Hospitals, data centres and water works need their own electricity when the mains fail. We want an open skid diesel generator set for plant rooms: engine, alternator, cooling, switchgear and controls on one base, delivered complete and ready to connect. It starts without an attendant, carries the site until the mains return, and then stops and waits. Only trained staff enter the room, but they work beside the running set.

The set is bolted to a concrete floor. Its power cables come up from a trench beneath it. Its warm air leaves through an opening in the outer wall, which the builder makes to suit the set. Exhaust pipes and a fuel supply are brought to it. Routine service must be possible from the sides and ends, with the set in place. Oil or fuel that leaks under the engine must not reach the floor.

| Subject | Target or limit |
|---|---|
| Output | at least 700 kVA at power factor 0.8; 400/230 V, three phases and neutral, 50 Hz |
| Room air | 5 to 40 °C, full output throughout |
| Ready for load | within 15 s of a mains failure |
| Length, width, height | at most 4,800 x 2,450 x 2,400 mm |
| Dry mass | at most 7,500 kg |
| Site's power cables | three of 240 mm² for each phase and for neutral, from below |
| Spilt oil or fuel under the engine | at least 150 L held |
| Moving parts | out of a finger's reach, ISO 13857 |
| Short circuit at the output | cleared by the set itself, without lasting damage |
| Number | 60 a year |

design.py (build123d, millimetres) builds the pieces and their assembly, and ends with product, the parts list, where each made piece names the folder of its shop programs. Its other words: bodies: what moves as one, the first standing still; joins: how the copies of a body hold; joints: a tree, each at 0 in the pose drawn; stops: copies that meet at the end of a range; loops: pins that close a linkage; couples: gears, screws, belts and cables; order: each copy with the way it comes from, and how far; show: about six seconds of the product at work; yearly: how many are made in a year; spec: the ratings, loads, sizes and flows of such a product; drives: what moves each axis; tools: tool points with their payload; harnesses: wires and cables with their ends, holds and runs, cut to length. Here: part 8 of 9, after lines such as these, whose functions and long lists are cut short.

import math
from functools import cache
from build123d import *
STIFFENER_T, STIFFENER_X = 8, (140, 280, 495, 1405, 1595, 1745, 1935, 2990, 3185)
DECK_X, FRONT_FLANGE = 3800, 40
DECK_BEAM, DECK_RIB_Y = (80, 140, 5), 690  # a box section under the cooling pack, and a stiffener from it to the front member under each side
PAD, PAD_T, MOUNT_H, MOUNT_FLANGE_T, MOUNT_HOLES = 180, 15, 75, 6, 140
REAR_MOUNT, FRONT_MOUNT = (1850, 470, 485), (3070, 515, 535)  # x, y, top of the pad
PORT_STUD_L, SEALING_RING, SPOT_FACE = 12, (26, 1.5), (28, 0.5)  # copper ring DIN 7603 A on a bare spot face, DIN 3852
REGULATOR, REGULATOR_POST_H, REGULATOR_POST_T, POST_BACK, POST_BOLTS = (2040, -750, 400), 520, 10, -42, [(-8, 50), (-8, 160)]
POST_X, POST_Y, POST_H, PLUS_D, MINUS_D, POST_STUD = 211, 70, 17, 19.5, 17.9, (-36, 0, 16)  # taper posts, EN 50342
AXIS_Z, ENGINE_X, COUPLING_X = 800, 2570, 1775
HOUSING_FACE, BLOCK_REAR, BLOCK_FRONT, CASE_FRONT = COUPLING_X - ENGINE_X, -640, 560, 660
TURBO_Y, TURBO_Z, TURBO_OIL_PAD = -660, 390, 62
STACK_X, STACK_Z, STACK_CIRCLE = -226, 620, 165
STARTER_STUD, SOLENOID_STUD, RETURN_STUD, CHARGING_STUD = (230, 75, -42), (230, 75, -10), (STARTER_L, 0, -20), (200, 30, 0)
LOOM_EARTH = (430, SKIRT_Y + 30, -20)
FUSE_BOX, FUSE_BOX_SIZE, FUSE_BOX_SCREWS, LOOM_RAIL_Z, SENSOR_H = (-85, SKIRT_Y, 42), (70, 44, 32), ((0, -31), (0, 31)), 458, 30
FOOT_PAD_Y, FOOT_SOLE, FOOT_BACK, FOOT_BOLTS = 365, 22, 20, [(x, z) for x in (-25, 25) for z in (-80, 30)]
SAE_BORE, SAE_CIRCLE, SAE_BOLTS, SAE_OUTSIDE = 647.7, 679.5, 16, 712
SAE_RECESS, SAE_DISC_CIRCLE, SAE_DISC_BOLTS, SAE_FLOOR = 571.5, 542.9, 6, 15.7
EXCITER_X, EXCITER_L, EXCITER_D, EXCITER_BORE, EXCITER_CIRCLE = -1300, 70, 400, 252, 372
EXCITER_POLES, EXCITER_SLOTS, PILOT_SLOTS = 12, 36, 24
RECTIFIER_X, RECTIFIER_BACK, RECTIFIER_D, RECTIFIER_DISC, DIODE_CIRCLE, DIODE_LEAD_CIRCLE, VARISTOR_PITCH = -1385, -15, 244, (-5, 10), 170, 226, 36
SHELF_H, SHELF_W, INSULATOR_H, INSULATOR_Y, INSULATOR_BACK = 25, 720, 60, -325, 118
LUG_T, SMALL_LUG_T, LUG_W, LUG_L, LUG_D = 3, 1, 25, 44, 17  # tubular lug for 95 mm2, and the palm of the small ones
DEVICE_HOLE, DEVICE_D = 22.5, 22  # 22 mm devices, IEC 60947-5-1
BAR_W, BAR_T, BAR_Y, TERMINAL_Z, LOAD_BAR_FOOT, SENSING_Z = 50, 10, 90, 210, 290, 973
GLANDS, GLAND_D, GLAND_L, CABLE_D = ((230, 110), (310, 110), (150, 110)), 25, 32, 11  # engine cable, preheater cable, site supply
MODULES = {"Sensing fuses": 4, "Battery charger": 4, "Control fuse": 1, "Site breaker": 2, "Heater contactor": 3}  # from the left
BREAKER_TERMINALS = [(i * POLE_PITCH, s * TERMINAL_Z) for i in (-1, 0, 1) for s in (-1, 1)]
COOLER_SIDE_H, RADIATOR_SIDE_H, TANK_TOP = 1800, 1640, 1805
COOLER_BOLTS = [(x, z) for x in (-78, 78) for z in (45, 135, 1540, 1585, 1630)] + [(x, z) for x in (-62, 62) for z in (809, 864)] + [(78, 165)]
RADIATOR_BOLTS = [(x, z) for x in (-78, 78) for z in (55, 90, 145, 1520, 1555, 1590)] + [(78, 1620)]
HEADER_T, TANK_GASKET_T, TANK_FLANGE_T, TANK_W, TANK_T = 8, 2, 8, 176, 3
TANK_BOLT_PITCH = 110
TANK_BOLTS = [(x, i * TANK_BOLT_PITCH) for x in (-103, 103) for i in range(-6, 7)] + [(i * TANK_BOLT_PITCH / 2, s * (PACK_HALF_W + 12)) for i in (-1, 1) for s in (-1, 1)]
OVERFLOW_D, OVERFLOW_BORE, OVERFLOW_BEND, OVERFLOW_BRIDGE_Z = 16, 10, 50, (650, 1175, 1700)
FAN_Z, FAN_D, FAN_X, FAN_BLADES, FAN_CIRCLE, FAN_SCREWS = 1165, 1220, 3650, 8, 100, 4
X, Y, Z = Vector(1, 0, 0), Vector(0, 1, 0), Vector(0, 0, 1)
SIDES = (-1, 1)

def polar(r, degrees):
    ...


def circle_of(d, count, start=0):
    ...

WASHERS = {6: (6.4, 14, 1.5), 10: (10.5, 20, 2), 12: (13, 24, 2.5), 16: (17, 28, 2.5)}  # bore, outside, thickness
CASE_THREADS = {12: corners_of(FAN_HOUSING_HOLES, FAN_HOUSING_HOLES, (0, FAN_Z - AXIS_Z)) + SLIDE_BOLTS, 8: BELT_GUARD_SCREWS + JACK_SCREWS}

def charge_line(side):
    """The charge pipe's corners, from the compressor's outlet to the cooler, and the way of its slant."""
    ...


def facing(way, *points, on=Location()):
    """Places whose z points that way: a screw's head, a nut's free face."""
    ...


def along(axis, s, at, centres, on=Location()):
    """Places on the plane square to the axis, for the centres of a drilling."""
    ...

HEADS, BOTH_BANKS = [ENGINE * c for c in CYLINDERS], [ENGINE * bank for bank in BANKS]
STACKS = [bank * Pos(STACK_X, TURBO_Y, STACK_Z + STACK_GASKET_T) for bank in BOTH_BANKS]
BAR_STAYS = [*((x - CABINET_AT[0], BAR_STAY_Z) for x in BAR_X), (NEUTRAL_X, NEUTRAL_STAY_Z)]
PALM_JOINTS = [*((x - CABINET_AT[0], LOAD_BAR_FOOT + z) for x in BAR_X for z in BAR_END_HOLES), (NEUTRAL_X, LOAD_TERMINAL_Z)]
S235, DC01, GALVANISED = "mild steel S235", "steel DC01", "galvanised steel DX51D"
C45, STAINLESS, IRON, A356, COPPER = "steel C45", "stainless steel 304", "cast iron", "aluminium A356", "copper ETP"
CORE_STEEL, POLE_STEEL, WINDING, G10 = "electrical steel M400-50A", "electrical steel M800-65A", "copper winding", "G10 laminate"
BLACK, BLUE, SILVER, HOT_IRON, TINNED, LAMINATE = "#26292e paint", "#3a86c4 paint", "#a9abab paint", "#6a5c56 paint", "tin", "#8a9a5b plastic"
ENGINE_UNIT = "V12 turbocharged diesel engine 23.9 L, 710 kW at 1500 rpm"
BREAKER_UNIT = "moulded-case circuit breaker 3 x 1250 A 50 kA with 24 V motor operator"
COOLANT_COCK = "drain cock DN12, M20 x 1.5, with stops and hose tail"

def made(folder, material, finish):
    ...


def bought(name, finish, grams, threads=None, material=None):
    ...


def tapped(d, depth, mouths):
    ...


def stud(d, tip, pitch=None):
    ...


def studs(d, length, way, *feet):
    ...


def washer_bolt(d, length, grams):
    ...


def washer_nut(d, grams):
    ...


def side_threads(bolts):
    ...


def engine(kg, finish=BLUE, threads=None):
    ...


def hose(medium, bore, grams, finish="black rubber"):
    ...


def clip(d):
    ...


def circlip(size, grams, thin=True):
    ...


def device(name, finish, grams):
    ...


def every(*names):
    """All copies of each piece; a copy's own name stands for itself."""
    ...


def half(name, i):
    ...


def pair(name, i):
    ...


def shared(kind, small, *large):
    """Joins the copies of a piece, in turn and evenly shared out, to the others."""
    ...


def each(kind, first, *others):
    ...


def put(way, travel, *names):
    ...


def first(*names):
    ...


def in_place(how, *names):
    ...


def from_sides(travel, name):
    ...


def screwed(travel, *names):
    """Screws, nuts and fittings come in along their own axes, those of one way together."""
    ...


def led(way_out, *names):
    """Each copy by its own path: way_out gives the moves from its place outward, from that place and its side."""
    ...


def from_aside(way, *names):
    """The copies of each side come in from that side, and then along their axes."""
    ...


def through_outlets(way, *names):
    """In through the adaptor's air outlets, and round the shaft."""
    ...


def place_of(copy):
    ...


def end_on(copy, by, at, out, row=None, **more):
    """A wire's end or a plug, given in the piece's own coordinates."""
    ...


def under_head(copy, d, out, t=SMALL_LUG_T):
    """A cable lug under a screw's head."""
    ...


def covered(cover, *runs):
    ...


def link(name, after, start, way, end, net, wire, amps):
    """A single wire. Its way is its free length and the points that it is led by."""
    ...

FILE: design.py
def diode_lead(i):
    """From the exciter's armature through the rectifier's hub. A phase feeds two diodes that lie opposite."""
    way = Vector(0, *polar(1, 30 + 60 * i))
    start = end_on("Exciter armature winding-1", "weld", way * DIODE_LEAD_CIRCLE / 2 - X * (EXCITER_L / 2 + 28), -X, after="Exciter armature winding-1")
    diode = every("Plus diode", "Minus diode")[i]
    end = {"on": diode, "by": "solder", "at": list(place_of(diode).position - X * 20 + way * 2), "out": list(way)}
    return link(f"Diode lead {i + 1}", "@rectifier", start, [72], end, f"E{i % 3 + 1}", "10 mm2 silicone black", 54)


def indicator_lead(i):
    """From an air cleaner's service indicator, in a conduit, to the control unit's nearer end."""
    bank, out = BOTH_BANKS[i], X * -SIDES[i]
    way = [list((bank * Pos(*p)).position) for p in ((285, -645, 640), (250, -480, 690), (262, -220, 780), (280, -125, 835))]
    return {"name": f"Indicator lead {i + 1}",
            "ends": {"switch": end_on(f"Service indicator-{i + 1}", "lead", Z * 60, Z), "unit": end_on("Control unit-1", "Deutsch 2", Vector(46, 115 * SIDES[i], 252) + out * 150, out, Y)},
            "runs": covered("conduit 10", ["switch", 800, *way, "unit"]),
            "wires": [[f"AIR {i + 1}", "switch.1", "unit.1", "0.75 mm2 green", 0.01], ["SENSOR_0V", "switch.2", "unit.2", "0.75 mm2 brown", 0.01]]}


def field_link(i):
    """From a field coil's finish to the start of the next, which is wound the other way round."""
    finish = end_on(FIELD_COILS[i - 1], "weld", FIELD_END - Y * 2 * FIELD_END.Y, Vector(-1, -1, -1))
    start = end_on(FIELD_COILS[i], "weld", FIELD_END, Vector(-1, 1, -1))
    return link(f"Field coil link {i}", FIELD_COILS[-1], finish, [135], start, f"Field coil {i}", "16 mm2 silicone black", 94)


def exciter_link(i):
    """The exciter's coils are all wound alike: joined finish to finish and start to start, their poles alternate."""
    a, b = (end_on(f"Exciter field coil-{k}", "weld", EXCITER_FINISH if i % 2 else EXCITER_START, X) for k in (i, i + 1))
    return link(f"Exciter field coil link {i}", f"Exciter field coil-{EXCITER_POLES}", a, [100 if i % 2 else 95], b, f"Exciter field coil {i}", "1.5 mm2 silicone black", 4.5)


def protective_conductor(name, bar_bolt, way, bolt, out):
    """From the earth bar through a grommet in the cabinet's back."""
    return link(name, "Cabinet nut-4", under_head(bar_bolt, 12, Y, LUG_T) | {"after": bar_bolt}, way, under_head(bolt, 12, out, LUG_T), "PE", "120 mm2 green-yellow", 0)


def group(name, *steps):
    return {"group": name, "steps": list(steps)}


def joint(name, kind, on, at, axis, **more):
    return {"name": name, "type": kind, "on": on, "moves": name, "at": list(at), "axis": list(axis), **more}


POST_THREADS = tapped(8, 15, along("X", -1, POST_BACK, POST_BOLTS))
TIE_BRIDGE = bought("weld-on bridge for cable ties", BLACK, 8, material=DC01)

PIECES = {
    # Base
    "Near channel": made("near_channel", S235, BLACK),
    "Far channel": made("far_channel", S235, BLACK),
    "Stiffener": made("stiffener", S235, BLACK),
    "End cap": made("end_cap", S235, BLACK),
    "End strip": made("end_strip", S235, BLACK),
    "Window rim": made("window_rim", S235, BLACK),
    "Lifting sleeve": made("lifting_sleeve", S235, BLACK),
    "Drain boss": made("drain_boss", S235, BLACK),
    "Drain plug": bought("screw plug DIN 910, M20 x 1.5", "zinc steel", 65, stud(20, -Z * 14, 1.5)),
    "Sealing ring": bought("copper sealing ring DIN 7603 A 20 x 26 x 1.5", "copper", 3, material="copper"),
    "Site earth bolt": {"bought": "ISO4017 M16x30"},
    "Site earth nut": {"bought": "ISO4032 M16"},
    "Rear member": made("rear_member", S235, BLACK),
    "Front member": made("front_member", S235, BLACK),
    "Tail cross member": made("tail_cross_member", S235, BLACK),
    "Rear cross member": made("rear_cross_member", S235, BLACK),
    "Front cross member": made("front_cross_member", S235, BLACK),
    "Oil strip": made("oil_strip", S235, BLACK),
    "Sill": made("sill", S235, BLACK),
    "Cable floor": made("cable_floor", S235, BLACK),
    "Drip floor": made("drip_floor", S235, BLACK),
    "Alternator bearer": made("alternator_bearer", S235, BLACK),
    "Cabinet bearer": made("cabinet_bearer", S235, BLACK),
    "Radiator deck": made("radiator_deck", S235, BLACK),
    "Deck beam": made("deck_beam", S235, BLACK),
    "Rear pedestal half": made("rear_pedestal_half", S235, BLACK),
    "Front pedestal half": made("front_pedestal_half", S235, BLACK),
    "Mount pad": made("mount_pad", S235, BLACK),
    "Mount": bought("rubber anti-vibration mount 165 x 75, M20, 900 kg", "dark grey paint", 4200, tapped(20, 40, facing(Z, (0, 0, MOUNT_H)))),
    "Mount bolt": {"bought": "ISO4017 M12x20"},
    "Lashing plate": made("lashing_plate", S235, "#77756f paint"),
    "Lashing cleat": made("lashing_cleat", S235, "#a5a5a0 paint"),
    "Tie-down loop": made("tie_down_loop", S235, BLACK),
    "Lashing hook": made("lashing_hook", S235, SILVER),
    "Lashing lug": made("lashing_lug", S235, "#b85a4a paint"),
    "Earth boss": made("earth_boss", S235, BLACK),
    "Bond bolt": {"bought": "ISO4017 M12x20"},
    "Tie bridge": TIE_BRIDGE,
    "Heater tray": made("heater_tray", S235, BLACK),
    "Preheater": bought("coolant preheater 230 V 3000 W with thermostat and thermal cut-out", "#4a4c4e paint", 9000),
    "Preheater pump": bought("coolant preheater 230 V 3000 W with thermostat and thermal cut-out", "#1fa07e paint", 2500),
    "Bolt M8x16": {"bought": "ISO4017 M8x16"},
    "Regulator post": made("regulator_post", S235, BLACK),
    "Oil regulator": bought("oil level regulator with sight glass", "#d8352c paint", 1600, POST_THREADS),
    "Sight glass": bought("oil level regulator with sight glass", "#35382f plastic", 60),
    "Drain pump": bought("hand pump for draining the sump, 0.16 L a stroke", "brass", 1100, POST_THREADS),
    "Drain plunger": bought("hand pump for draining the sump, 0.16 L a stroke", "brass", 400),
    "Bolt M8x20": {"bought": "ISO4017 M8x20"},
    "Fuel block": made("fuel_block", S235, "light grey paint"),
    "Hose tail": bought("hose tail 16, M20 x 1.5", "zinc steel", 80, stud(20, -Z * PORT_STUD_L, 1.5)),
    "Fuel cock": bought("plug cock DN12, M20 x 1.5, with stops", "chrome", 380, stud(20, X * PORT_STUD_L, 1.5)),
    "Fuel cock lever": bought("plug cock DN12, M20 x 1.5, with stops", "zinc steel", 60),
    "Fuel coupling": bought("angled fuel return coupling, M20 x 1.5", "#d9dbd6 paint", 700, stud(20, -Z * PORT_STUD_L, 1.5)),
    "Battery tray": made("battery_tray", S235, BLACK),
    "Battery stop": made("battery_stop", S235, BLACK),
    "Battery": bought("lead-acid starter battery 12 V 180 Ah", "black plastic", 45000),
    "Plus clamp": bought("battery post clamp +, with M10 stud", "brass", 190, studs(10, 20, Z, POST_STUD)),
    "Minus clamp": bought("battery post clamp -, with M10 stud", "brass", 190, studs(10, 20, Z, POST_STUD)),
    "Battery lug": bought("tubular cable lug 95 mm2, M10", TINNED, 40, material=COPPER),
    "Nut M10": {"bought": "ISO4032 M10"},
    "Battery clamp": made("battery_clamp", S235, BLACK),
    "Battery bolt": {"bought": "ISO4017 M10x220"},
    # Engine
    "Cylinder block": engine(760, threads=studs(10, 15, Y, LOOM_EARTH)
                             + tapped(6, 14, along("Y", 1, 0, FUSE_BOX_SCREWS, Pos(*FUSE_BOX)))),
    "Main cap": engine(4, "cast iron"),
    "Main shell": engine(0.5, "bronze"),
    "Liner": engine(7, "cast iron"),
    "Crankshaft": engine(150, "steel"),
    "Crank key": engine(0.08, "steel"),
    "Connecting rod": engine(3.7, "steel"),
    "Piston": engine(4.3, "aluminium"),
    "Camshaft": engine(18, "steel"),
    "Crank gear": engine(2.2, "steel"),
    "Cam gear": engine(14, "steel"),
    "Cylinder head": engine(22),
    "Valve pair": engine(0.7, "steel"),
    "Rocker": engine(0.4, "steel"),
    "Pushrod": engine(0.35, "steel"),
    "Injector": engine(0.3, "steel"),
    "Injection pump": engine(1.3),
    "Rocker cover": engine(1.1),
    "Breather": engine(0.8),
    "Sump": engine(60),
    "Oil filler cap": engine(0.2, "zinc steel"),
    "Oil pump": engine(6, "cast iron"),
    "Oil pick-up": engine(2.5, "steel"),
    "Front crank seal": engine(0.08, "black rubber"),
    "Rear crank seal": engine(0.1, "black rubber"),
    "Flywheel housing": engine(125, threads=tapped(12, 30, along("X", -1, 0, circle_of(SAE_CIRCLE, SAE_BOLTS, 180 / SAE_BOLTS))) + [t for s in SIDES for t in tapped(16, 30, along("Y", s, s * FOOT_PAD_Y, FOOT_BOLTS, Pos(REAR_MOUNT[0] - COUPLING_X, 0, 0)))]),
    "Flywheel": engine(140, "cast iron", tapped(16, 35, along("X", -1, SAE_FLOOR, circle_of(SAE_DISC_CIRCLE, SAE_DISC_BOLTS)))),
    "Starter ring": engine(8.5, "steel"),
    "Starter": engine(28, "black paint", studs(10, 25, X, STARTER_STUD, RETURN_STUD) + studs(6, 14, X, SOLENOID_STUD)),
    "Starter pinion": engine(0.5, "steel"),
    "Lifting bracket": engine(12),
    "Gear case": engine(130, threads=[t for d, centres in CASE_THREADS.items() for t in tapped(d, 18, along("X", 1, CASE_FRONT, centres))]),
    "Crank pulley": engine(62),
    "Front foot": engine(14),
    "Exhaust manifold": engine(22, HOT_IRON),
    "Near intake manifold": engine(13),
    "Far intake manifold": engine(13),
    "Turbine housing": engine(16, HOT_IRON),
    "Turbo centre": engine(5, "#6b4030 paint"),
    "Turbo drain": engine(0.6, "zinc steel"),
    "Turbo rotor": engine(1.5, "steel"),
    "Compressor housing": engine(7, "aluminium"),
    "Intake elbow": engine(7),
    "Service indicator": engine(0.1, "#6d6058 plastic"),
    "Air cleaner": engine(5, "#b9b9b4 plastic"),
    "Exhaust elbow": engine(10, HOT_IRON, tapped(12, 22, along("Z", 1, STACK_Z - TURBO_Z, circle_of(STACK_CIRCLE, 4, 45), Pos(STACK_X, 0, 0)))),
    "Control unit": engine(16),
    "Filter head": engine(9),
    "Oil filter head": engine(7),
    "Filter": engine(2.5, "white paint"),
    "Oil cooler": engine(45),
    "Coolant pump": engine(28, "#6b4030 paint"),
    "Thermostat housing": engine(14),
    "Charging alternator": engine(9, "aluminium", studs(8, 20, X, CHARGING_STUD)),
    "Feed pump": engine(5),
    "Leak-off line": engine(0.15),
    "Spill hose": engine(0.15, "black rubber"),
    "Preheater elbow": engine(1.2, "zinc steel"),
    "Harness bridge": engine(0.008),
    "Loom rail": engine(0.6),
    "Sensor": engine(0.08, "zinc steel"),
    # On the engine
    "Rear foot": made("rear_foot", "ductile iron", BLACK),
    "Rear foot bolt": {"bought": "ISO4017 M16x45"},
    "Fuse box": bought("sealed fuse box 32 V with two fuses, 60 A and 15 A", "black plastic", 120),
    "Fuse box screw": {"bought": "ISO4017 M6x16"},
    "Nut M6": {"bought": "ISO4032 M6"},
    "Nut M8": {"bought": "ISO4032 M8"},
    "Foot bolt": {"bought": "ISO4017 M20x55"},
    "Exhaust gasket": made("exhaust_gasket", "mica sheet", "#a08c64 plastic"),
    "Exhaust spigot": made("exhaust_spigot", STAINLESS, "stainless steel"),
    "Exhaust bellows": bought("stainless exhaust compensator DN150 with flanged reducer", "#6f6a66 paint", 9000, material=STAINLESS),
    "Tail bend": bought("weld bend 45 degrees 133 x 3, EN 10253", "stainless steel", 1000, material=STAINLESS),
    "Tail pipe": made("tail_pipe", STAINLESS, "stainless steel"),
    "Bolt M12x35": {"bought": "ISO4017 M12x35"},
    "Charge elbow": made("charge_elbow", A356, SILVER),
    "V-band": {**bought("V-band clip 130", "stainless steel", 90), "flexible": True},
    "Near charge pipe": made("near_charge_pipe", S235, SILVER),
    "Far charge pipe": made("far_charge_pipe", S235, SILVER),
    "Pipe bead": made("pipe_bead", S235, SILVER),
    "Pipe shoe": made("pipe_shoe", S235, BLACK),
    "Hump hose": bought("silicone hump hose 108 x 110", "#a8402f rubber", 350, material="silicone"),
    "Charge sleeve": bought("silicone hose 108 x 90", "#a8402f rubber", 220, material="silicone"),
    "Charge clip": clip(120),
    "Air hose": bought("wire-wound charge air hose 102 x 1600", "#48484a rubber", 3600, material="silicone"),
    "Air hose clip": clip(112),
    "Suction pipe": made("suction_pipe", A356, "#e8b90f paint"),
    "Coolant cock": bought(COOLANT_COCK, "brass", 400, stud(20, X * PORT_STUD_L, 1.5)),
    "Coolant cock lever": bought(COOLANT_COCK, "zinc steel", 60),
    "Suction sleeve": hose("coolant", 76, 130),
    "Suction clip": clip(88),
    "Branch hose": hose("coolant", 72, 230),
    "Branch clip": clip(84),
    "Top hose": hose("moulded coolant", 64, 1600),
    "Top hose clip": clip(76),
    "Fill pipe": made("fill_pipe", S235, BLACK),
    "Fill bead": made("fill_bead", S235, BLACK),
    "Fill hose": hose("coolant", 25, 130),
    "Fill hose clip": clip(37),
    "Heater feed hose": hose("coolant", 22, 700),
    "Heater return hose": hose("coolant", 22, 450),
    "Heater hose clip": clip(34),
    "Fuel feed hose": hose("fuel", 16, 400, "#3f8f78 rubber"),
    "Fuel return hose": hose("fuel", 16, 320),
    "Fuel hose clip": clip(26),
    "Oil vent hose": hose("oil", 10, 110),
    "Oil feed hose": hose("oil", 10, 100),
    "Oil drain hose": hose("oil", 10, 100),
    "Small hose clip": clip(16),
    # Alternator
    "Barrel": made("barrel", S235, BLACK),
    "End ring": made("end_ring", S235, BLACK),
    "Core bar": made("core_bar", S235, BLACK),
    "Keyed core bar": made("keyed_core_bar", S235, BLACK),
    "Stator key": bought("parallel key DIN 6885 A 20 x 12 x 500", "steel", 935),
    "Air baffle": made("air_baffle", DC01, BLACK),
    "Cradle": made("cradle", S235, BLACK),
    "Lifting lug": made("lifting_lug", S235, BLACK),
    "Foot rail": made("foot_rail", S235, BLACK),
    "Adaptor": made("adaptor", IRON, BLACK),
    "Housing bolt": {"bought": "ISO4017 M12x40"},
    "Outlet grille": made("outlet_grille", DC01, BLACK),
    "Stator core": made("stator_core", CORE_STEEL, "steel"),
    "Slot insulation": made("slot_insulation", "insulation winding", "#e8e0c4 plastic"),
    "Stator winding": made("stator_winding", WINDING, "copper"),
    "Winding band": made("winding_band", "insulation winding", "#d8c890 plastic"),
    "Rotor shaft": made("rotor_shaft", C45, "steel"),
    "Hub key": bought("parallel key DIN 6885 A 32 x 18 x 80", "steel", 330),
    "Core key": bought("parallel key DIN 6885 A 36 x 20 x 400", "steel", 2220),
    "Exciter key": bought("parallel key DIN 6885 A 22 x 14 x 90", "steel", 205),
    "Rotor core": made("rotor_core", POLE_STEEL, "steel"),
    "Damper plate": made("damper_plate", COPPER, "copper"),
    "Damper bar": made("damper_bar", COPPER, "copper"),
    "Coil rod": made("coil_rod", C45, "steel"),
    "Pole liner": made("pole_liner", "insulation winding", "#e8e0c4 plastic"),
    "Field coil": made("field_coil", WINDING, "copper"),
    "Reverse field coil": made("reverse_field_coil", WINDING, "copper"),
    "Vee block": made("vee_block", "aluminium 6061-T6", "aluminium"),
    "Vee block screw": bought("socket screw M10 x 90, 10.9, with ribbed locking flange", "blackened steel", 68, stud(10, -Z * 90)),
    "Rotor fan": made("rotor_fan", A356, "aluminium"),
    "Bolt M12x40": washer_bolt(12, 40, 54),
    "Coupling hub": made("coupling_hub", C45, "steel"),
    "Coupling disc": made("coupling_disc", "spring steel", "steel"),
    "Disc clamp": made("disc_clamp", C45, "steel"),
    "Hub bolt": {"bought": "ISO4017 M20x45"},
    "Disc washer": bought("hardened washer ISO 7092, 16", "blackened steel", 8),
    "Disc bolt": {"bought": "ISO4017 M16x35"},
    "Rotor bearing inner": {"bought": "BEARING 6318"},
    "Rotor bearing outer": {"bought": "BEARING 6318"},
    "Bearing circlip": circlip("471 90 x 3", 50, thin=False),
    "Bearing cap": made("bearing_cap", S235, "blackened steel"),
    "Bearing cap screw": {"bought": "ISO4762 M8x80"},
    "Wave spring": bought("wave washer for a bore of 190, 168 inside, 0.8 thick, 900 N", "blackened steel", 40, material="spring steel") | {"flexible": True},
    "Bearing O-ring": {"bought": "ORING 190x4", "material": "rubber FKM"},
    "Grease nipple": bought("grease nipple DIN 71412 A, M8 x 1", "zinc steel", 5, stud(8, -Z * 5.5, 1)),
    "End shield": made("end_shield", IRON, BLACK),
    "Shield screw": {"bought": "ISO4762 M12x45"},
    "Exciter field core": made("exciter_field_core", POLE_STEEL, "steel"),
    "Exciter liner": made("exciter_liner", "insulation winding", "#e8e0c4 plastic"),
    "Exciter field coil": made("exciter_field_coil", WINDING, "copper"),
    "Exciter armature core": made("exciter_armature_core", CORE_STEEL, "steel"),
    "Armature insulation": made("armature_insulation", "insulation winding", "#e8e0c4 plastic"),
    "Exciter armature winding": made("exciter_armature_winding", WINDING, "copper"),
    "Armature band": made("armature_band", "insulation winding", "#d8c890 plastic"),
    "Exciter screw": {"bought": "ISO4762 M10x120"},
    "Rectifier hub": made("rectifier_hub", G10, LAMINATE),
    "Rectifier circlip": circlip("471 80 x 2.5", 33),
    "Diode plate": made("diode_plate", "aluminium 6061-T6", "aluminium"),
    "Diode plate screw": {"bought": "ISO4762 M6x35"},
    "Diode plate nut": washer_nut(6, 4),
    "Field lug screw": washer_bolt(6, 16, 7),
    "Plus diode": bought("stud diode 70 A 1200 V, M8, cathode on the stud", "zinc steel", 20, stud(8, -Z * 9)),
    "Minus diode": bought("stud diode 70 A 1200 V, M8, anode on the stud", "zinc steel", 20, stud(8, -Z * 9)),
    "Varistor": bought("varistor 420 V 10 kA with two tabs", "#2a4fa0 plastic", 12),
    "Varistor screw": {"bought": "ISO7380 M4x10"},
    "Pilot housing": made("pilot_housing", A356, "aluminium"),
    "Pilot core": made("pilot_core", CORE_STEEL, "steel"),
    "Pilot insulation": made("pilot_insulation", "insulation winding", "#e8e0c4 plastic"),
    "Pilot winding": made("pilot_winding", WINDING, "copper"),
    "Pilot clamp": made("pilot_clamp", S235, "zinc steel"),
    "Pilot clamp screw": {"bought": "ISO4762 M6x16"},
    "Pilot hub": made("pilot_hub", S235, "steel"),
    "Pilot magnet": bought("ferrite ring magnet 140 x 110 x 30, eight poles", "dark grey paint", 870),
    "Pilot circlip": circlip("471 50 x 2", 12),
    "Cowl": made("cowl", DC01, BLACK),
    "Inlet grille": made("inlet_grille", DC01, BLACK),
    "Saddle": made("saddle", S235, BLACK),
    "Saddle side": made("saddle_side", S235, BLACK),
    "Terminal shelf": made("terminal_shelf", S235, BLACK),
    "Lead board": made("lead_board", G10, LAMINATE),
    "Lead cleat": made("lead_cleat", G10, LAMINATE),
    "Cleat bolt": {"bought": "ISO4762 M8x110"},
    "Regulator bracket": made("regulator_bracket", DC01, BLACK),
    "Standoff": {"bought": "STANDOFF M4x10"},
    "Regulator board": made("regulator_board", "FR4", "green plastic"),
    "Screw M4x8": {"bought": "ISO7380 M4x8"},
    "Box front": made("box_front", S235, BLACK),
    "Box back": made("box_back", S235, BLACK),
    "Box side": made("box_side", S235, BLACK),
    "Box outlet side": made("box_outlet_side", S235, BLACK),
    "Box bolt": bought("hexagon screw M12 x 20 with captive conical spring washer", "zinc steel", 38, stud(12, -Z * (20 - WASHERS[12][2]))),
    "Box lid": made("box_lid", S235, BLACK),
    "Regulator cover": made("regulator_cover", S235, BLACK),
    "Port cover": made("port_cover", "aluminium 6061-T6", BLACK),
    "Insulator": bought("stand-off insulator 60, M10, 1 kV", "#9c2a22 plastic", 150, stud(10, -Z * 8) + tapped(10, 18, facing(Z, (0, 0, INSULATOR_H))), "BMC"),
    "Insulator bolt": {"bought": "ISO4017 M10x25"},
    "Cable lug": bought("tubular cable lug 95 mm2, M12", TINNED, 40, material=COPPER),
    "Lead nut": washer_nut(12, 22),
    # Cabinet
    "Cabinet shell": made("cabinet_shell", DC01, BLACK),
    "Cabinet frame": made("cabinet_frame", S235, BLACK),
    "Cabinet roof": made("cabinet_roof", DC01, BLACK),
    "Cabinet floor": made("cabinet_floor", S235, BLACK),
    "Partition": made("partition", DC01, BLACK),
    "Grommet": bought("grommet for a hole of 32", "black rubber", 4, material="rubber EPDM"),
    "Earth stud": bought("earthing weld stud M6 x 16 with a flange of 14", "copper", 4, studs(6, 16, Z, (0, 0, 1)), S235),
    "Bolt M10x20": {"bought": "ISO4017 M10x20"},
    "Gland plate": made("gland_plate", "aluminium 5052-H32", "aluminium"),
    "Cable gland": bought("cable gland M25 x 1.5", "black plastic", 22, stud(GLAND_D, -Z * 10)),
    "Gland nut": bought("lock nut M25 x 1.5", "black plastic", 3, tapped(GLAND_D, 6, facing(Z, (0, 0, 6)))),
    "Gear plate": made("gear_plate", DC01, BLACK),
    "Rail": bought("top-hat rail 35 x 7.5, slotted", "zinc steel", 95, material=GALVANISED),
    "Terminal block": bought("rail terminal block 4 mm2, 800 V 32 A", "grey plastic", 12),
    "End stop": bought("end stop for a top-hat rail", "grey plastic", 8),
    "Sensing fuses": bought("rail fuse holder 10 x 38, three poles and neutral, with fuses 2 A 500 V", "light grey plastic", 240),
    "Battery charger": bought("rail battery charger 230 V to 27.4 V 3 A", "light grey plastic", 280),
    "Control fuse": bought("rail fuse holder 10 x 38 with fuse 6 A", "light grey plastic", 60),
    "Site breaker": bought("miniature circuit breaker, two poles, C16 A 230 V", "light grey plastic", 230),
    "Heater contactor": bought("modular contactor 2 NC 40 A 230 V, coil 24 V", "light grey plastic", 330),
    "Lower panel": made("lower_panel", DC01, BLACK),
    "Breaker panel": made("breaker_panel", DC01, BLACK),
    "Panel screw": {"bought": "ISO7380 M6x12"},
    "Escutcheon": made("escutcheon", S235, "#6c706e paint"),
    "Escutcheon screw": {"bought": "ISO7380 M4x6"},
    "Door": made("door", DC01, BLACK),
    "Hinge frame leaf": bought("weld-on hinge 60 with a stop at 110 degrees", BLACK, 40, material=S235),
    "Hinge door leaf": bought("weld-on hinge 60 with a stop at 110 degrees", BLACK, 25, material=S235),
    "Stop body": device("emergency stop button, latching, 2 NC 24 V", "#c9a45a plastic", 60),
    "Stop head": bought("22 mm emergency stop button, latching, 2 NC 24 V", "red plastic", 15),
    "Key switch body": device("key switch with detents, 24 V 10 A", "#e0b84a plastic", 70),
    "Switch key": bought("22 mm key switch with detents, 24 V 10 A", "chrome", 25),
    "Lamp": device("LED pilot lamp 24 V 0.5 W", "white plastic", 25),
    "Data socket": device("service socket with cap", "black plastic", 25),
    "Lock body": device("quarter-turn lock", "chrome", 30),

    "Lock insert": bought("22 mm quarter-turn lock", "chrome", 20, tapped(6, 11.8, facing(-Z, (0, 0, -16.8)))),
    "Lock tongue": made("lock_tongue", DC01, "zinc steel"),
    "Tongue screw": {"bought": "ISO4017 M6x10"},
    "Device nut": bought("ring nut M22 x 1", "black plastic", 3, tapped(DEVICE_D, 5, facing(Z, (0, 0, 5)))),
    "Controller case": made("controller_case", "PA12", "#e6a93c plastic"),
    "Display": bought("LCD 128 x 64, SPI, 3.3 V 0.2 W, to solder on", "#4d5a4a plastic", 25),
    "Keypad": made("keypad", "rubber NBR", "#5a4034 rubber"),
    "Controller board": made("controller_board", "FR4", "green plastic"),
    "Controller cover": made("controller_cover", "PA12", "dark grey plastic"),
    "Controller cover screw": {"bought": "TAPPING 2.9x22"},
    "Controller screw": {"bought": "TAPPING 3.5x9.5"},
    "Breaker rail": made("breaker_rail", S235, BLACK),
    "Breaker": bought(BREAKER_UNIT, "#7b807e plastic", 22000, tapped(12, 15, along("Y", -1, BAR_Y + BAR_T, BREAKER_TERMINALS))),
    "Charging lever": bought(BREAKER_UNIT, "#3a3a3a plastic", 120),
    "Breaker screw": {"bought": "ISO4762 M8x30"},
    "L1 bar": made("l1_bar", COPPER, TINNED),
    "L2 bar": made("l2_bar", COPPER, TINNED),
    "L3 bar": made("l3_bar", COPPER, TINNED),
    "Star bar": made("star_bar", COPPER, TINNED),
    "Flexible link": bought("sleeved flexible copper braid 500 mm2 x 560, 1250 A, with pressed ends 50 x 10", TINNED, 2600, tapped(6, BAR_T, along("Y", -1, BAR_Y, [(0, SENSING_Z)])), COPPER),
    "Neutral bar": made("neutral_bar", COPPER, TINNED),
    "Load bar": made("load_bar", COPPER, TINNED),
    "Cable palm": made("cable_palm", COPPER, TINNED),
    "Stay bolt": {"bought": "ISO4017 M10x35"},
    "Phase barrier": made("phase_barrier", G10, LAMINATE),
    "Current transformer": bought("current transformer 1250/5 A, class 1, with a clip for two bars 50 x 10", "black plastic", 320),
    "Terminal bolt": washer_bolt(12, 25, 42),
    "Sensing screw": {"bought": "ISO7380 M6x10"},
    "Bar stay": made("bar_stay", S235, BLACK),
    "Earth bar": made("earth_bar", COPPER, TINNED),
    "Duct half": made("duct_half", DC01, BLACK),
    "Duct floor": made("duct_floor", DC01, BLACK),
    "Duct boot": bought("rectangular rubber bellows 300 x 295 x 40, with cuff and flange", "black rubber", 300, material="rubber CR"),
    "Cable trunk": made("cable_trunk", DC01, BLACK),
    "Trunk floor": made("trunk_floor", DC01, BLACK),
    # Cooling pack
    "Cooler side": made("cooler_side", S235, BLACK),
    "Radiator side": made("radiator_side", S235, BLACK),
    "Pack foot": made("pack_foot", S235, BLACK),
    "Pack foot bolt": {"bought": "ISO4017 M12x30"},
    "Pack foot nut": {"bought": "ISO4032 M12"},
    "Charge cooler": bought("aluminium charge air cooler 1394 x 1630 x 224, 150 kW", BLACK, 120000, side_threads(COOLER_BOLTS), "aluminium 3003-H14"),
    "Radiator core": bought("copper and brass radiator core 1394 x 1628 x 210, 300 kW", BLACK, 210000, side_threads(RADIATOR_BOLTS) + tapped(8, HEADER_T, along("Z", 1, RADIATOR_SIDE_H + HEADER_T, TANK_BOLTS)), "brass C260"),
    "Tank gasket": made("tank_gasket", "rubber EPDM", "black rubber"),
    "Tank flange": made("tank_flange", S235, BLACK),
    "Tank shell": made("tank_shell", S235, BLACK),
    "Tank end": made("tank_end", S235, BLACK),
    "Tank sensor end": made("tank_sensor_end", S235, BLACK),
    "Sensor boss": made("sensor_boss", S235, BLACK),
    "Tank inlet": made("tank_inlet", S235, "#9a5a36 paint"),
    "Inlet bead": made("inlet_bead", S235, BLACK),
    "Tank fill spigot": made("tank_fill_spigot", S235, BLACK),
    "Filler neck": made("filler_neck", S235, BLACK),
    "Pressure cap": bought("radiator pressure cap 0.7 bar, M48 x 2", "zinc steel", 150, stud(48, -Z * 12)),
    "Overflow nipple": bought("weld-on hose nipple 10 x 45", BLACK, 15, material=S235),
    "Overflow hose": hose("coolant", OVERFLOW_BORE, 450),
    "Level sensor": bought("coolant level sensor 24 V, M22 x 1, with sealing ring and 6 m lead", "black plastic", 130, stud(DEVICE_D, -Z * 14)),
    "Shroud side": made("shroud_side", S235, BLACK),
    "Shroud top": made("shroud_top", S235, BLACK),
    "Shroud face": made("shroud_face", S235, BLACK),
    "Fan ring": made("fan_ring", S235, BLACK),
    "Guard half": made("guard_half", DC01, BLACK),
    "Guard end": made("guard_end", DC01, BLACK),
    "Guard rib": made("guard_rib", S235, BLACK),
    "Pipe stay": made("pipe_stay", S235, BLACK),
    "Guard bolt": {"bought": "ISO4017 M6x12"},
    "Outlet post": made("outlet_post", GALVANISED, "zinc steel"),
    "Outlet rail": made("outlet_rail", GALVANISED, "zinc steel"),
    "Apron": made("apron", S235, BLACK),
    "Apron seal": made("apron_seal", "rubber EPDM", "#6e6e6a rubber"),
    # Fan drive
    "Fan housing": made("fan_housing", IRON, BLUE),
    "Fan bearing inner": {"bought": "BEARING 6210"},
    "Fan bearing outer": {"bought": "BEARING 6210"},
    "Fan inner sleeve": made("fan_inner_sleeve", S235, "steel"),
    "Fan outer sleeve": made("fan_outer_sleeve", S235, "steel"),
    "Fan circlip": circlip("472 90 x 3", 42, thin=False),
    "Fan shaft": made("fan_shaft", C45, "steel"),
    "Fan shaft cap": made("fan_shaft_cap", S235, "zinc steel"),
    "Fan cap screw": {"bought": "ISO4762 M8x25"},
    "Fan pulley": made("fan_pulley", IRON, BLACK),
    "Fan spacer": made("fan_spacer", "aluminium 6061-T6", "aluminium"),
    "Fan": bought("axial pusher fan 1220, eight blades, 24 kW at 1100 rpm", "#55585a plastic", 24000),
    "Fan screw": {"bought": "ISO4762 M12x45"},
    "Idler slide": made("idler_slide", S235, BLUE),
    "Idler post": made("idler_post", "structural steel S355", BLUE),
    "Idler bearing inner": {"bought": "BEARING 6205"},
    "Idler bearing outer": {"bought": "BEARING 6205"},
    "Idler pulley": made("idler_pulley", C45, "blackened steel"),
    "Idler circlip": circlip("472 52 x 2", 10),
    "Idler post circlip": circlip("471 25 x 1.2", 2),
    "Slide washer": {"bought": "ISO7089 M12"},
    "Jack block": made("jack_block", S235, "zinc steel"),
    "Jack block screw": {"bought": "ISO4762 M8x35"},
    "Jack screw": {"bought": "ISO4017 M10x100"},
    "Fan belt": bought("ribbed belt 12 PL 1613", "black rubber", 670, material="rubber CR"),
    "Belt guard side": made("belt_guard_side", S235, BLACK),
    "Belt guard tray": made("belt_guard_tray", S235, BLACK),
    "Belt guard hood": made("belt_guard_hood", S235, BLACK),
}

ENGINE_PIECES = [name for name, piece in PIECES.items() if piece.get("bought") == ENGINE_UNIT]
CHANNELS, CROSS_MEMBERS = ("Near channel", "Far channel"), ("Tail cross member", "Rear cross member", "Front cross member")
PEDESTALS, CORE_BAR_KINDS = ("Rear pedestal half", "Front pedestal half"), ("Core bar", "Keyed core bar")
BOX_BARS, CHARGE_PIPES = ("L1 bar", "L2 bar", "L3 bar", "Star bar"), ("Near charge pipe", "Far charge pipe")
PALM_NUTS = every("Lead nut")[-len(PALM_JOINTS):]
FIELD_COILS = [f"{name}-{i}" for i in (1, 2) for name in ("Field coil", "Reverse field coil")]  # north, south, north, south

# Each hose, its clips, and the spigots at its ends
HOSES = [
    ("Hump hose-1", pair("Charge clip", 0), "Charge elbow-1", "Near charge pipe-1"),
    ("Hump hose-2", pair("Charge clip", 1), "Charge elbow-2", "Far charge pipe-1"),
    ("Charge sleeve-1", pair("Charge clip", 2), "Near charge pipe-1", "Charge cooler-1"),
    ("Charge sleeve-2", pair("Charge clip", 3), "Far charge pipe-1", "Charge cooler-1"),
    ("Air hose-1", half("Air hose clip", 0), "Near intake manifold-1", "Charge cooler-1"),
    ("Air hose-2", half("Air hose clip", 1), "Far intake manifold-1", "Charge cooler-1"),
    ("Suction sleeve-1", half("Suction clip", 0), "Suction pipe-1", "Coolant pump-1"),
    ("Suction sleeve-2", half("Suction clip", 1), "Suction pipe-1", "Radiator core-1"),
    ("Branch hose-1", every("Branch clip"), "Suction pipe-1"),
    ("Top hose-1", every("Top hose clip"), "Thermostat housing-1", "Tank inlet-1"),
    ("Fill hose-1", half("Fill hose clip", 0), "Coolant pump-1", "Fill pipe-1"),
    ("Fill hose-2", half("Fill hose clip", 1), "Fill pipe-1", "Tank fill spigot-1"),
    ("Heater feed hose-1", half("Heater hose clip", 0), "Preheater pump-1", "Lifting bracket-1"),
    ("Heater return hose-1", half("Heater hose clip", 1), "Preheater-1", "Preheater elbow-1"),
    ("Fuel feed hose-1", half("Fuel hose clip", 0), "Feed pump-1", "Hose tail-1"),
    ("Fuel return hose-1", half("Fuel hose clip", 1), "Gear case-1", "Hose tail-2"),
    ("Oil vent hose-1", pair("Oil hose clip", 0), "Oil regulator-1", "Sump-1"),
    ("Oil feed hose-1", pair("Oil hose clip", 1), "Oil regulator-1", "Sump-1"),
    ("Oil drain hose-1", pair("Oil hose clip", 2), "Drain pump-1", "Sump-1"),
    ("Overflow hose-1", every("Overflow clip"), "Overflow nipple-1"),
]

JOINS = [
    # Base: MAG fillet welds
    *(j for name in ("Stiffener", "End cap", "End strip", "Window rim", "Lifting sleeve", "Drain boss", "Tie-down loop") for j in shared("weld", name, *CHANNELS)),
    *(j for name in ("Rear member", "Front member", *CROSS_MEMBERS, "Cable floor", "Drip floor", "Radiator deck", "Deck beam") for j in each("weld", name, *CHANNELS)),
    *shared("weld", "Sill", "Cable floor-1", "Cable floor-1", "Drip floor", "Drip floor-2"),
    *each("weld", "Sill-5", *CHANNELS),
    *each("weld", "Rear cross member", "Drip floor-1"),  # the drip tray's seams are welded tight
    *each("weld", "Drip floor-1", "Cable floor", "Drip floor-2"),
    *each("weld", "Rear member", "Cable floor"),
    *each("weld", "Front member", "Drip floor-2", "Radiator deck"),
    *each("weld", "Deck rib", "Deck beam", "Front member"),
    *each("weld", "Deck beam", "Radiator deck"),
    *each("weld", "Oil strip", "Rear cross member"),
    *each("weld", "Alternator bearer", *CROSS_MEMBERS[:2]),
    *each("weld", "Cabinet bearer", "Near channel", "Alternator bearer-1"),
    *each("weld", "Earth boss-2", "Alternator bearer-1"),
    *each("weld", "Rear cross member", "Rear pedestal half", "Earth boss-1", "Heater tray", "Regulator post", "Battery tray"),
    *each("weld", "Front cross member", "Front pedestal half", "Battery tray"),
    *([pad, bearer, "weld"] for pad, bearer in zip(every("Mount pad"), every("Alternator bearer") * 2)),
    *([copy, f"Mount pad-{5 + i // 2}", "weld"] for i, copy in enumerate(every(*PEDESTALS))),
    *([*half(name, i), "weld"] for name in PEDESTALS for i in (0, 1)),
    *each("weld", "Near channel", "Lashing plate", "Lashing lug", "Lashing hook", "Fuel block"),
    *each("weld", "Battery stop", "Battery tray"),
    *each("weld", "Lashing cleat", "Lashing plate"),
    *shared("weld", "Tie bridge", "Foot rail-1", *["Alternator bearer-1"] * 3, "Rear cross member", "Rear pedestal half-2", "Rear pedestal half-1", "Cooler side-1"),
    *shared("clamp", "Plus clamp", "Battery"),
    *shared("clamp", "Minus clamp", "Battery"),
    # Pipework
    *each("weld", "Exhaust spigot", "Exhaust bellows-1"),
    *each("weld", "Tail bend", "Exhaust bellows-2", "Tail pipe"),
    *(j for name in ("Pipe bead", "Pipe shoe") for j in shared("weld", name, *CHARGE_PIPES)),
    *shared("weld", "Fill bead", "Fill pipe", "Fill pipe", "Tank fill spigot"),
    *each("weld", "Inlet bead", "Tank inlet"),
    *shared("clamp", "V-band", "Compressor housing"),
    *shared("clamp", "V-band", "Charge elbow"),
    *([spigot, name, "press"] for name, _, *spigots in HOSES for spigot in spigots),  # stretched over the spigot
    *([band, name, "clamp"] for name, clips, *_ in HOSES for band in clips),
    *each("weld", "Barrel", "End ring", *CORE_BAR_KINDS, "Cradle", "Saddle", "Lifting lug", "Box bridge-4"),
    *each("weld", "Air baffle", "End ring-2"),
    *each("weld", "Cradle", "Foot rail"),
    *each("weld", "Saddle", "Saddle side", "Terminal shelf"),
    *each("weld", "Regulator bracket", "Terminal shelf", "Box bridge-1", "Box bridge-3"),
    *each("weld", "Box bridge-2", "Terminal shelf"),
    *each("press", "Standoff", "Regulator bracket"),
    *shared("press", "Stator key", "Keyed core bar"),
    *each("press", "Bearing O-ring", "End shield", "Rotor bearing outer"),
    *each("glue", "Slot insulation", "Stator core"),
    *each("glue", "Stator winding", "Slot insulation", "Winding band"),
    *each("press", "Rotor shaft", "Rotor core", "Coupling hub", "Rotor bearing inner", "Exciter armature core", "Rectifier hub", "Pilot hub"),
    *each("solder", "Damper bar", "Damper plate"),  # brazed by torch
    *each("glue", "Rotor core", "Coil rod", "Pole liner"),
    *shared("glue", "Pole liner", *FIELD_COILS),
    *each("snap", "Rotor shaft", "Bearing circlip", "Rectifier circlip", "Pilot circlip"),
    *each("glue", "Exciter liner", "Exciter field core", "Exciter field coil"),
    *each("glue", "Armature insulation", "Exciter armature core"),
    *each("glue", "Exciter armature winding", "Armature insulation", "Armature band"),
    *each("glue", "Pilot insulation", "Pilot core", "Pilot winding"),
    *each("glue", "Pilot magnet", "Pilot hub"),
    *each("press", "Pilot core", "Pilot housing"),
    *each("weld", "Inlet grille", "Cowl"),
    *each("weld", "Box front", "Box side", "Box outlet side"),
    *each("weld", "Box back", "Box side", "Box outlet side"),
    *each("glue", "Duct boot", "Box outlet side"),
    # Cabinet
    *each("weld", "Cabinet shell", "Cabinet frame", "Cabinet roof", "Cabinet floor", "Partition", "Breaker rail", "Gear plate", "Duct half", "Cable trunk", "Bar stay", *every("Earth boss")[2:]),
    *shared("weld", "Cabinet bridge", "Cabinet shell", *["Partition"] * 2, *["Gear plate"] * 4, *["Partition"] * 2),
    *shared("weld", "Earth stud", "Cabinet shell", "Gear plate", "Door"),
    *each("weld", "Partition", "Cabinet frame"),
    *shared("snap", "Grommet", "Partition", *["Cabinet shell"] * 2),
    *each("snap", "Rail-1", "Terminal block", *every("End stop")[:-2]),
    *each("snap", "Rail-2", *MODULES, *every("End stop")[-2:]),
    *shared("clamp", "Current transformer", "Load bar"),
    *each("weld", "Duct floor", "Duct half"),
    [*every("Duct half"), "weld"],
    *each("weld", "Trunk floor", "Cable trunk"),
    *each("weld", "Hinge frame leaf", "Cabinet frame"),
    *each("weld", "Door", "Hinge door leaf", "Door bridge"),
    *each("glue", "Keypad", "Controller case"),
    *each("solder", "Display", "Controller board"),
    # Cooling pack
    *shared("weld", "Pack foot", "Cooler side", "Radiator side"),
    *each("weld", "Tank shell", "Tank flange", "Tank end", "Tank sensor end", "Tank inlet", "Tank fill spigot", "Filler neck"),
    *each("weld", "Tank flange", "Tank end", "Tank sensor end"),
    *each("weld", "Sensor boss", "Tank sensor end"),
    *each("weld", "Overflow nipple", "Filler neck"),
    *each("weld", "Hose bridge", "Radiator side-2"),
    *each("weld", "Shroud face", "Shroud side", "Shroud top", "Fan ring"),
    *shared("weld", "Guard end", "Guard half"),
    *each("weld", "Guard rib", "Guard half-1"),
    *each("weld", "Outlet rail", "Outlet post"),
    # Fan drive
    *each("snap", "Fan circlip", "Fan housing"),
    *each("weld", "Idler post", "Idler slide"),
    *each("press", "Idler bearing outer", "Idler pulley"),
    *each("snap", "Idler circlip", "Idler pulley"),
    *each("snap", "Idler post circlip", "Idler post"),
    *each("press", "Fan shaft", "Fan bearing inner"),
    *each("weld", "Belt guard tray", "Belt guard side"),
]

BASE_STEPS = [
    first("Near channel"),
    *(put(Z, 400, name) for name in ("Cable floor", "Drip floor-1", "Drip floor-2", "Rear member", "Front member", *CROSS_MEMBERS, "Sill-5")),
    put(-Z, 100, *every("Sill")[:4]),
    put(Y, 200, "Far channel"),
    put(-X, STIFFENER_X[-1] + 100, "Stiffener"),
    put(-X, 100, "End cap"),
    *(step for name in ("End strip", "Window rim", "Lifting sleeve") for step in from_sides(150, name)),
    *from_aside(Z * 20, "Drain boss"),
    *from_aside(Z * 40, "Tie-down loop"),
    {"put": every("Deck rib"), "path": [[-60, 0, 0], [0, 0, 200]]},
    put(Z, 400, "Deck beam"),
    *(put(Z, 400, name) for name in ("Alternator bearer", "Cabinet bearer", "Radiator deck", *every(*PEDESTALS), "Mount pad", "Earth boss-1", "Heater tray", "Regulator post", "Battery tray", "Battery stop", "Oil strip", "Fuel block")),
    *(put(-Y, 100, name) for name in ("Lashing plate", "Lashing cleat", "Lashing lug", "Lashing hook", "Earth boss-2")),
    *screwed(80, *every("Sealing ring")[:-1]),
    *screwed(80, *every("Tie bridge")[1:-1], "Drain plug", "Site earth bolt", "Site earth nut", *half("Bond bolt", 0), "Hose tail", "Fuel coupling"),
    put(-X, 40, "Fuel cock", "Fuel cock lever"),
    put(Z, 200, "Mount"),
    *screwed(100, *every("Mount bolt")[:-4]),
]

ENGINE_STEPS = [
    first(*ENGINE_PIECES),
    *from_sides(300, "Rear foot"),
    *screwed(200, "Rear foot bolt"),
    put(Y, 100, "Fuse box"),
    *screwed(40, "Fuse box screw", *every("Battery lug")[4:], "Lug nut-5", "Lug nut-8"),
    *screwed(40, "Lug nut-6", "Lug nut-7", "Solenoid nut", "Charging nut"),
    group("fan bearing",
          first("Fan housing"),
          put(-X, 200, "Fan bearing inner-2", "Fan bearing outer-2"),
          put(X, 200, "Fan shaft"),
          put(-X, 200, "Fan inner sleeve", "Fan outer sleeve"),
          put(-X, 80, "Fan bearing inner-1", "Fan bearing outer-1"),
          put(-X, 60, "Fan circlip", "Fan shaft cap"),
          *screwed(80, "Fan cap screw")),
    put(X, 300, "@fan bearing"),
    *screwed(300, *every("Fan drive bolt")[:4]),
    group("idler",
          first("Idler slide"),
          put(X, 50, "Idler post"),
          group("idler pulley", first("Idler pulley"), *(put(X, 80, f"Idler bearing inner-{i}", f"Idler bearing outer-{i}") for i in (1, 2)), put(X, 50, "Idler circlip")),
          put(X, 80, "@idler pulley"),
          put(X, 50, "Idler post circlip")),
    {"put": ["@idler"], "path": [[0, 50, 20], [400, 0, 0]]},
    *({"put": copies, "path": [[60, 0, 0], [0, 0, 15], [250, 0, 0]]} for copies in (every("Slide washer"), every("Fan drive bolt")[4:])),
    group("jack", first("Jack block"), *screwed(100, "Jack nut", "Jack screw")),
    put(X, 300, "@jack"),
    *screwed(300, "Jack block screw"),
    put(X, 200, "Fan pulley"),
    in_place("wound", "Fan belt"),
    group("belt guard", first("Belt guard tray"), put(-Y, 100, "Belt guard side")),
    put(-Z, 1100, "@belt guard"),
    *screwed(25, "Belt guard bolt"),
    put(X, 200, "Fan spacer"),
    *led(lambda p, s: [X * 50, Vector(0, p.Y, p.Z - FAN_Z) * 0.8, X * 300], *half("Fan screw", 0)),
    put(X, 200, "Fan"),
    *screwed(100, *half("Fan screw", 1)),
    put(Y, 800, "Belt guard hood"),
    *led(lambda p, s: [Y * s * 15, Z * 600], *every("Guard bolt")[-4:]),
    *from_sides(400, "Charge elbow"),
    in_place("opened", "V-band"),
    *screwed(60, "Hump hose"),
    *(step for i, (s, name) in enumerate(zip(SIDES, CHARGE_PIPES)) for step in (
        group(name.lower(), first(name), put(-charge_line(s)[-1], 30, f"Pipe bead-{2 * i + 1}"), put(X, 30, f"Pipe bead-{2 * i + 2}"), put(-Z, 100, f"Pipe shoe-{i + 1}")),
        {"put": [f"@{name.lower()}"], "path": [list(charge_line(s)[-1] * 45), [0, 0, -600]]})),
    put(-Z, 300, "Suction sleeve-1"),
    put(-Z, 300, "Suction pipe"),
]

ALTERNATOR_STEPS = [
    group("stator", first("Stator core"), *(in_place("wound", name) for name in ("Slot insulation", "Stator winding", "Winding band"))),
    group("rotor",
          first("Rotor shaft"),
          put(Z, 300, "Core key"),
          group("poles",
                first("Rotor core"),
                put(-X, 50, "Damper plate-1"),
                put(X, 50, "Damper plate-2"),
                put(X, 700, "Damper bar", "Coil rod"),
                in_place("wound", "Pole liner"),
                in_place("wound", *FIELD_COILS),
                *(put(X * s, 300, *every("Vee block")[i::2]) for i, s in enumerate(SIDES)),
                *screwed(120, "Vee block screw")),
          put(-X, 1200, "@poles"),
          put(Z, 300, "Hub key"),
          group("hub and fan", first("Coupling hub"), put(-X, 50, "Rotor fan"), *screwed(150, "Rotor fan bolt")),
          put(X, 300, "@hub and fan"),
          *(put(X, 50, name) for name in every("Coupling disc", "Disc clamp")),
          *screwed(80, "Hub bolt"),
          put(-X, 400, "Bearing cap"),
          put(-X, 400, "Rotor bearing inner", "Rotor bearing outer"),
          put(-X, 400, "Bearing circlip")),
    first("Barrel"),
    put(-X, 900, *CORE_BAR_KINDS, "Box bridge-4"),
    put(-X, 60, "End ring-1"),
    put(X, 60, "End ring-2"),
    put(X, 100, "Air baffle"),
    put(-Z, 500, "Cradle"),
    put(-Z, 200, "Foot rail"),
    put(-Y, 80, "Tie bridge-1"),
    put(Z, 400, "Saddle", "Lifting lug"),
    *from_sides(100, "Saddle side"),
    put(Z, 100, "Terminal shelf"),
    group("regulator bracket", first("Regulator bracket"), put(-X, 30, "Standoff", "Box bridge-1", "Box bridge-3")),
    put(Z, 200, "@regulator bracket"),
    put(Z, 200, "Box bridge-2"),
    *led(lambda p, s: [-Y * s * 30, -X * 900], "Stator key"),
    put(-X, 900, "@stator"),
    put(Z, 200, "Lead board"),
    put(Z, 200, *every("Box screw")[2:]),
    put(X, 1300, "@rotor"),
    group("end shield", first("End shield"), put(X, 80, "Wave spring"), put(X, 80, "Bearing O-ring"), *screwed(300, "Grease nipple")),
    put(-X, 400, "@end shield"),
    *screwed(350, *half("Shield screw", 0), "Bearing cap screw"),
    put(X, 350, "Adaptor"),
    *through_outlets(X * 65, *half("Shield screw", 1)),
    put(Z, 400, "Exciter key"),
    group("armature", first("Exciter armature core"), *(in_place("wound", name) for name in ("Armature insulation", "Exciter armature winding", "Armature band"))),
    put(-X, 300, "@armature"),
    group("exciter field", first("Exciter field core"), in_place("wound", "Exciter liner"), in_place("wound", "Exciter field coil")),
    put(-X, 300, "@exciter field"),
    group("rectifier", first("Rectifier hub"), put(-X, 50, "Diode plate"), put(-X, 50, "Varistor"), *screwed(60, "Diode plate screw", "Diode plate nut", "Field lug screw", "Varistor screw", "Plus diode", "Minus diode")),
    put(-X, 200, "@rectifier"),
    put(-X, 150, "Rectifier circlip"),
    group("pilot rotor", first("Pilot hub"), put(-X, 50, "Pilot magnet")),
    put(-X, 60, "@pilot rotor"),
    put(-X, 30, "Pilot circlip"),
    group("pilot stator", first("Pilot core"), in_place("wound", "Pilot insulation"), in_place("wound", "Pilot winding"),
          put(X, 80, "Pilot housing"), put(-X, 50, "Pilot clamp"), *screwed(50, "Pilot clamp screw")),
    put(-X, 200, "@pilot stator"),
    *screwed(250, "Exciter screw"),
    put(X, 100, "Regulator board"),
    *screwed(100, "Regulator board screw"),
    group("cowl", first("Cowl"), put(-X, 50, "Inlet grille")),
    put(-X, 400, "@cowl"),
    *screwed(40, *every("Grille screw")[-4:], *half("Bond bolt", 1), *every("Insulator")[:-len(BAR_STAYS)]),
    group("terminal box", first("Box side"), put(-Y, 100, "Box front", "Box back"), put(-Y, 100, "Box outlet side"), put(X, 50, "Port cover"),
          {"put": pair("Box screw", 0), "path": [[-50, 0, 0], [0, 0, 200]]}, put(-Y, 50, "Duct boot")),
    put(Z, 400, "@terminal box"),
    *screwed(40, "Box bolt"),
]

CABINET_STEPS = [
    group("door",
          first("Door"),
          *screwed(40, "Door bridge", "Earth stud-3", "Earth stud nut-3"),
          group("controller",
                group("controller board", first("Controller board"), put(-Y, 30, "Display")),
                first("Controller case"),
                *(put(Y, 40, name) for name in ("Keypad", "@controller board", "Controller cover", "Controller cover screw"))),
          put(-Y, 80, "@controller"),
          put(-Y, 80, "Stop body", "Stop head"),
          put(-Y, 80, "Key switch body", "Switch key"),
          put(-Y, 80, "Lamp", "Data socket"),
          put(-Y, 80, "Lock body", "Lock insert"),
          *(put(Y, 80, name) for name in ("Controller screw", "Device nut", "Lock tongue", "Tongue screw"))),
    first("Cabinet shell"),
    put(-Y, 250, "Cabinet floor", "Breaker rail", "Gear plate", "Bar stay", *every("Earth boss")[2:]),
    put(-Y, 250, "Partition"),
    put(-Y, 250, "Cabinet bridge", *every("Earth stud")[:2]),
    put(-Y, 100, "Cabinet frame"),
    put(Z, 100, "Cabinet roof"),
    *(put(Y, 300, name) for name in (*every("Duct half"), "Duct floor", "Cable trunk", "Trunk floor")),
    {"put": ["Grommet-1"], "path": [[50, 0, 0], [0, -250, 0]]},
    put(Y, 50, *every("Grommet")[1:]),
    {"put": every("Gland plate"), "path": [[0, 0, 80], [35, 0, 0], [0, -250, 0]]},
    {"put": every("Panel screw")[:4], "path": [[0, 0, 80], [35, 0, 0], [0, -250, 0]]},
    *screwed(40, *every("Panel screw")[-2:]),
    {"put": half("Panel nut", 1), "path": [[-25, 0, 0], [0, -100, 0], [-15, 0, 0], [0, -250, 0]]},
    {"put": every("Earth bar"), "path": [[-40, 0, 0], [0, -250, 0]]},
    {"put": half("Terminal bolt", 1), "path": [[-50, 0, 0], [0, -250, 0]]},
    put(-Y, 250, "Phase barrier"),
    *screwed(250, "Barrier screw", *every("Earth stud nut")[:2], *every("Insulator")[-len(BAR_STAYS):], "Cable gland", "Gland nut", "Rail", "Rail screw"),
    *(put(-Y, 250, copy) for copy in every("Terminal block", *MODULES)),
    put(-Y, 250, "End stop"),
    {"put": ["@door"], "path": [[-21, 0, 0], [0, -100, 0]]},
    put(-Y, 50, "Hinge frame leaf", "Hinge door leaf"),
    put(-Y, 300, "Breaker", "Charging lever"),
    *screwed(300, "Breaker screw"),
]

PACK_STEPS = [
    first("Charge cooler"),
    *(step for i, s in enumerate(SIDES) for step in (group(f"cooler side {i + 1}", first(f"Cooler side-{i + 1}"), put(Y * s, 80, f"Pack foot-{i + 1}", *(every("Tie bridge")[-1:] if s < 0 else []))), put(Y * s, 100, f"@cooler side {i + 1}"))),
    put(X, 700, "Radiator core"),
    *(step for i, s in enumerate(SIDES) for step in (group(f"radiator side {i + 1}", first(f"Radiator side-{i + 1}"), put(Y * s, 80, f"Pack foot-{i + 3}", *(["Hose bridge"] if s > 0 else []))), put(Y * s, 100, f"@radiator side {i + 1}"))),
    *screwed(60, "Radiator bolt"),
    put(Z, 250, "Tank gasket"),
    group("top tank",
          first("Tank flange"),
          put(Z, 100, "Tank shell"),
          put(Z, 200, "Tank end", "Tank sensor end", "Filler neck"),
          put(-Y, 50, "Sensor boss"),
          put(Y, 400, "Overflow nipple"),
          put(-X, 100, "Tank inlet", "Tank fill spigot"),
          put(-X, 300, "Inlet bead", "Fill bead-3")),
    put(Z, 250, "@top tank"),
    *led(lambda p, s: [Z * 25, Y * TANK_BOLT_PITCH / 2 * (abs(p.Y) < 1), Z * 400], "Tank bolt"),
    *screwed(30, "Pressure cap"),
    *screwed(80, "Level sensor"),
    group("shroud", first("Shroud face"), put(-X, 100, "Fan ring"), put(X, 200, "Shroud top"), *from_sides(100, "Shroud side"), *screwed(30, *every("Pack bolt")[-8:], *every("Pack nut")[-8:])),
    put(-X, 300, "@shroud"),
    *from_aside(-X * 25, *every("Pack bolt")[:-8]),
    *from_aside(X * 15, *every("Pack nut")[:-8]),
    group("outlet frame", first("Outlet post-1"), put(X, 100, "Outlet rail"), put(X, 100, "Outlet post-2")),
    put(X, 100, "@outlet frame"),
    put(X, 100, "Apron"),
    put(X, 100, "Apron seal"),
    *screwed(80, "Outlet screw"),
]

ORDER = [
    *BASE_STEPS,
    group("engine", *ENGINE_STEPS),
    put(Z, 1200, "@engine"),
    *from_aside(Z * 70, *half("Foot bolt", 1)),
    *led(lambda p, s: [Z * 80, Y * s * 600, Z * 2000], *every("Mount bolt")[-4:]),
    group("alternator", *ALTERNATOR_STEPS),
    {"put": ["@alternator"], "path": [[-60, 0, 0], [0, 0, 1600]]},
    *through_outlets(-X * 62, "Housing bolt"),
    *through_outlets(-X * 88, "Disc washer"),
    *through_outlets(-X * 88, "Disc bolt"),
    *from_aside(Z * 60, *half("Foot bolt", 0)),
    *from_sides(300, "Outlet grille"),
    *screwed(40, *every("Grille screw")[:-4]),
    # Pipework
    put(Z, 200, "Exhaust gasket"),
    group("exhaust spigot", first("Exhaust bellows-1"), put(Z, 100, "Exhaust spigot")),
    put(Z, 600, "@exhaust spigot"),
    group("exhaust stack", first("Exhaust bellows-2"), put(Z, 100, "Tail bend"), *screwed(100, "Tail pipe")),
    put(Z, 600, "@exhaust stack"),
    *led(lambda p, s: [Z * 45, (p - STACKS[s > 0].position) * 0.8, Z * 900], "Exhaust bolt"),
    put(X, 100, "Charge sleeve"),
    put(Z, 500, "Air hose"),
    put(X, 100, "Suction sleeve-2"),
    *screwed(100, "Branch hose"),
    put(X, 50, "Top hose"),
    put(Z, 100, "Fill hose-1"),
    group("fill pipe", first("Fill pipe"), put(-Z, 30, "Fill bead-1"), put(X, 30, "Fill bead-2")),
    put(Z, 100, "@fill pipe"),
    put(X, 150, "Fill hose-2"),
    group("cooling pack", *PACK_STEPS),
    put(X, 800, "@cooling pack"),
    *from_aside(Z * 35, "Pack foot bolt"),
    *led(lambda p, s: [-Z * (DECK_BEAM[1] + 20), X * (DECK_X - 400 - p.X), Z * 2000], "Pack foot nut"),
    *({"put": every(*names), "path": [[0, 0, -30], [-100, -150, 0], [0, 0, 2000]]} for names in (every("Sealing ring")[-1:], ("Coolant cock", "Coolant cock lever"))),
    group("near fan guard", first("Guard half-1"), put(X, 200, *half("Guard end", 0), "Guard rib"), put(-X, 100, "Pipe stay"), *screwed(30, *every("Guard bolt")[:2], *half("Panel nut", 0))),
    put(-Y, 800, "@near fan guard"),
    group("far fan guard", first("Guard half-2"), put(X, 200, *half("Guard end", 1))),
    put(Y, 800, "@far fan guard"),
    {"put": every("Guard bolt")[2:5], "path": [[-15, 0, 0], [0, 900, 0]]},
    *screwed(40, *every("Guard bolt")[5:-4]),
    {"put": every("Preheater", "Preheater pump"), "path": [[0, 0, 110], [100, 0, 0], [0, -800, 0]]},
    {"put": every("Preheater bolt"), "path": [[0, 0, 215], [0, -900, 0]]},
    put(-Y, 400, "Oil regulator", "Sight glass"),
    put(Y, 600, "Drain pump", "Drain plunger"),
    *screwed(30, "Regulator bolt"),
    in_place("threaded", "Heater feed hose", "Heater return hose", "Fuel feed hose", "Fuel return hose", "Oil vent hose", "Oil feed hose", "Oil drain hose", "Overflow hose"),
    in_place("opened", *(copy for _, clips, *_ in HOSES for copy in clips)),
    {"put": every("Battery"), "path": [[0, 0, 140], [0, 500, 0]]},
    put(Z, 100, "Battery clamp", "Plus clamp", "Minus clamp"),
    *screwed(40, *every("Battery lug")[:4], *every("Lug nut")[:4]),
    *screwed(240, "Battery bolt"),
    *screwed(30, "Battery nut"),
    # Cabinet and bars
    group("cabinet", *CABINET_STEPS),
    {"put": ["@cabinet"], "path": [[0, -40, 0], [0, 0, 20], [0, -760, 0]]},
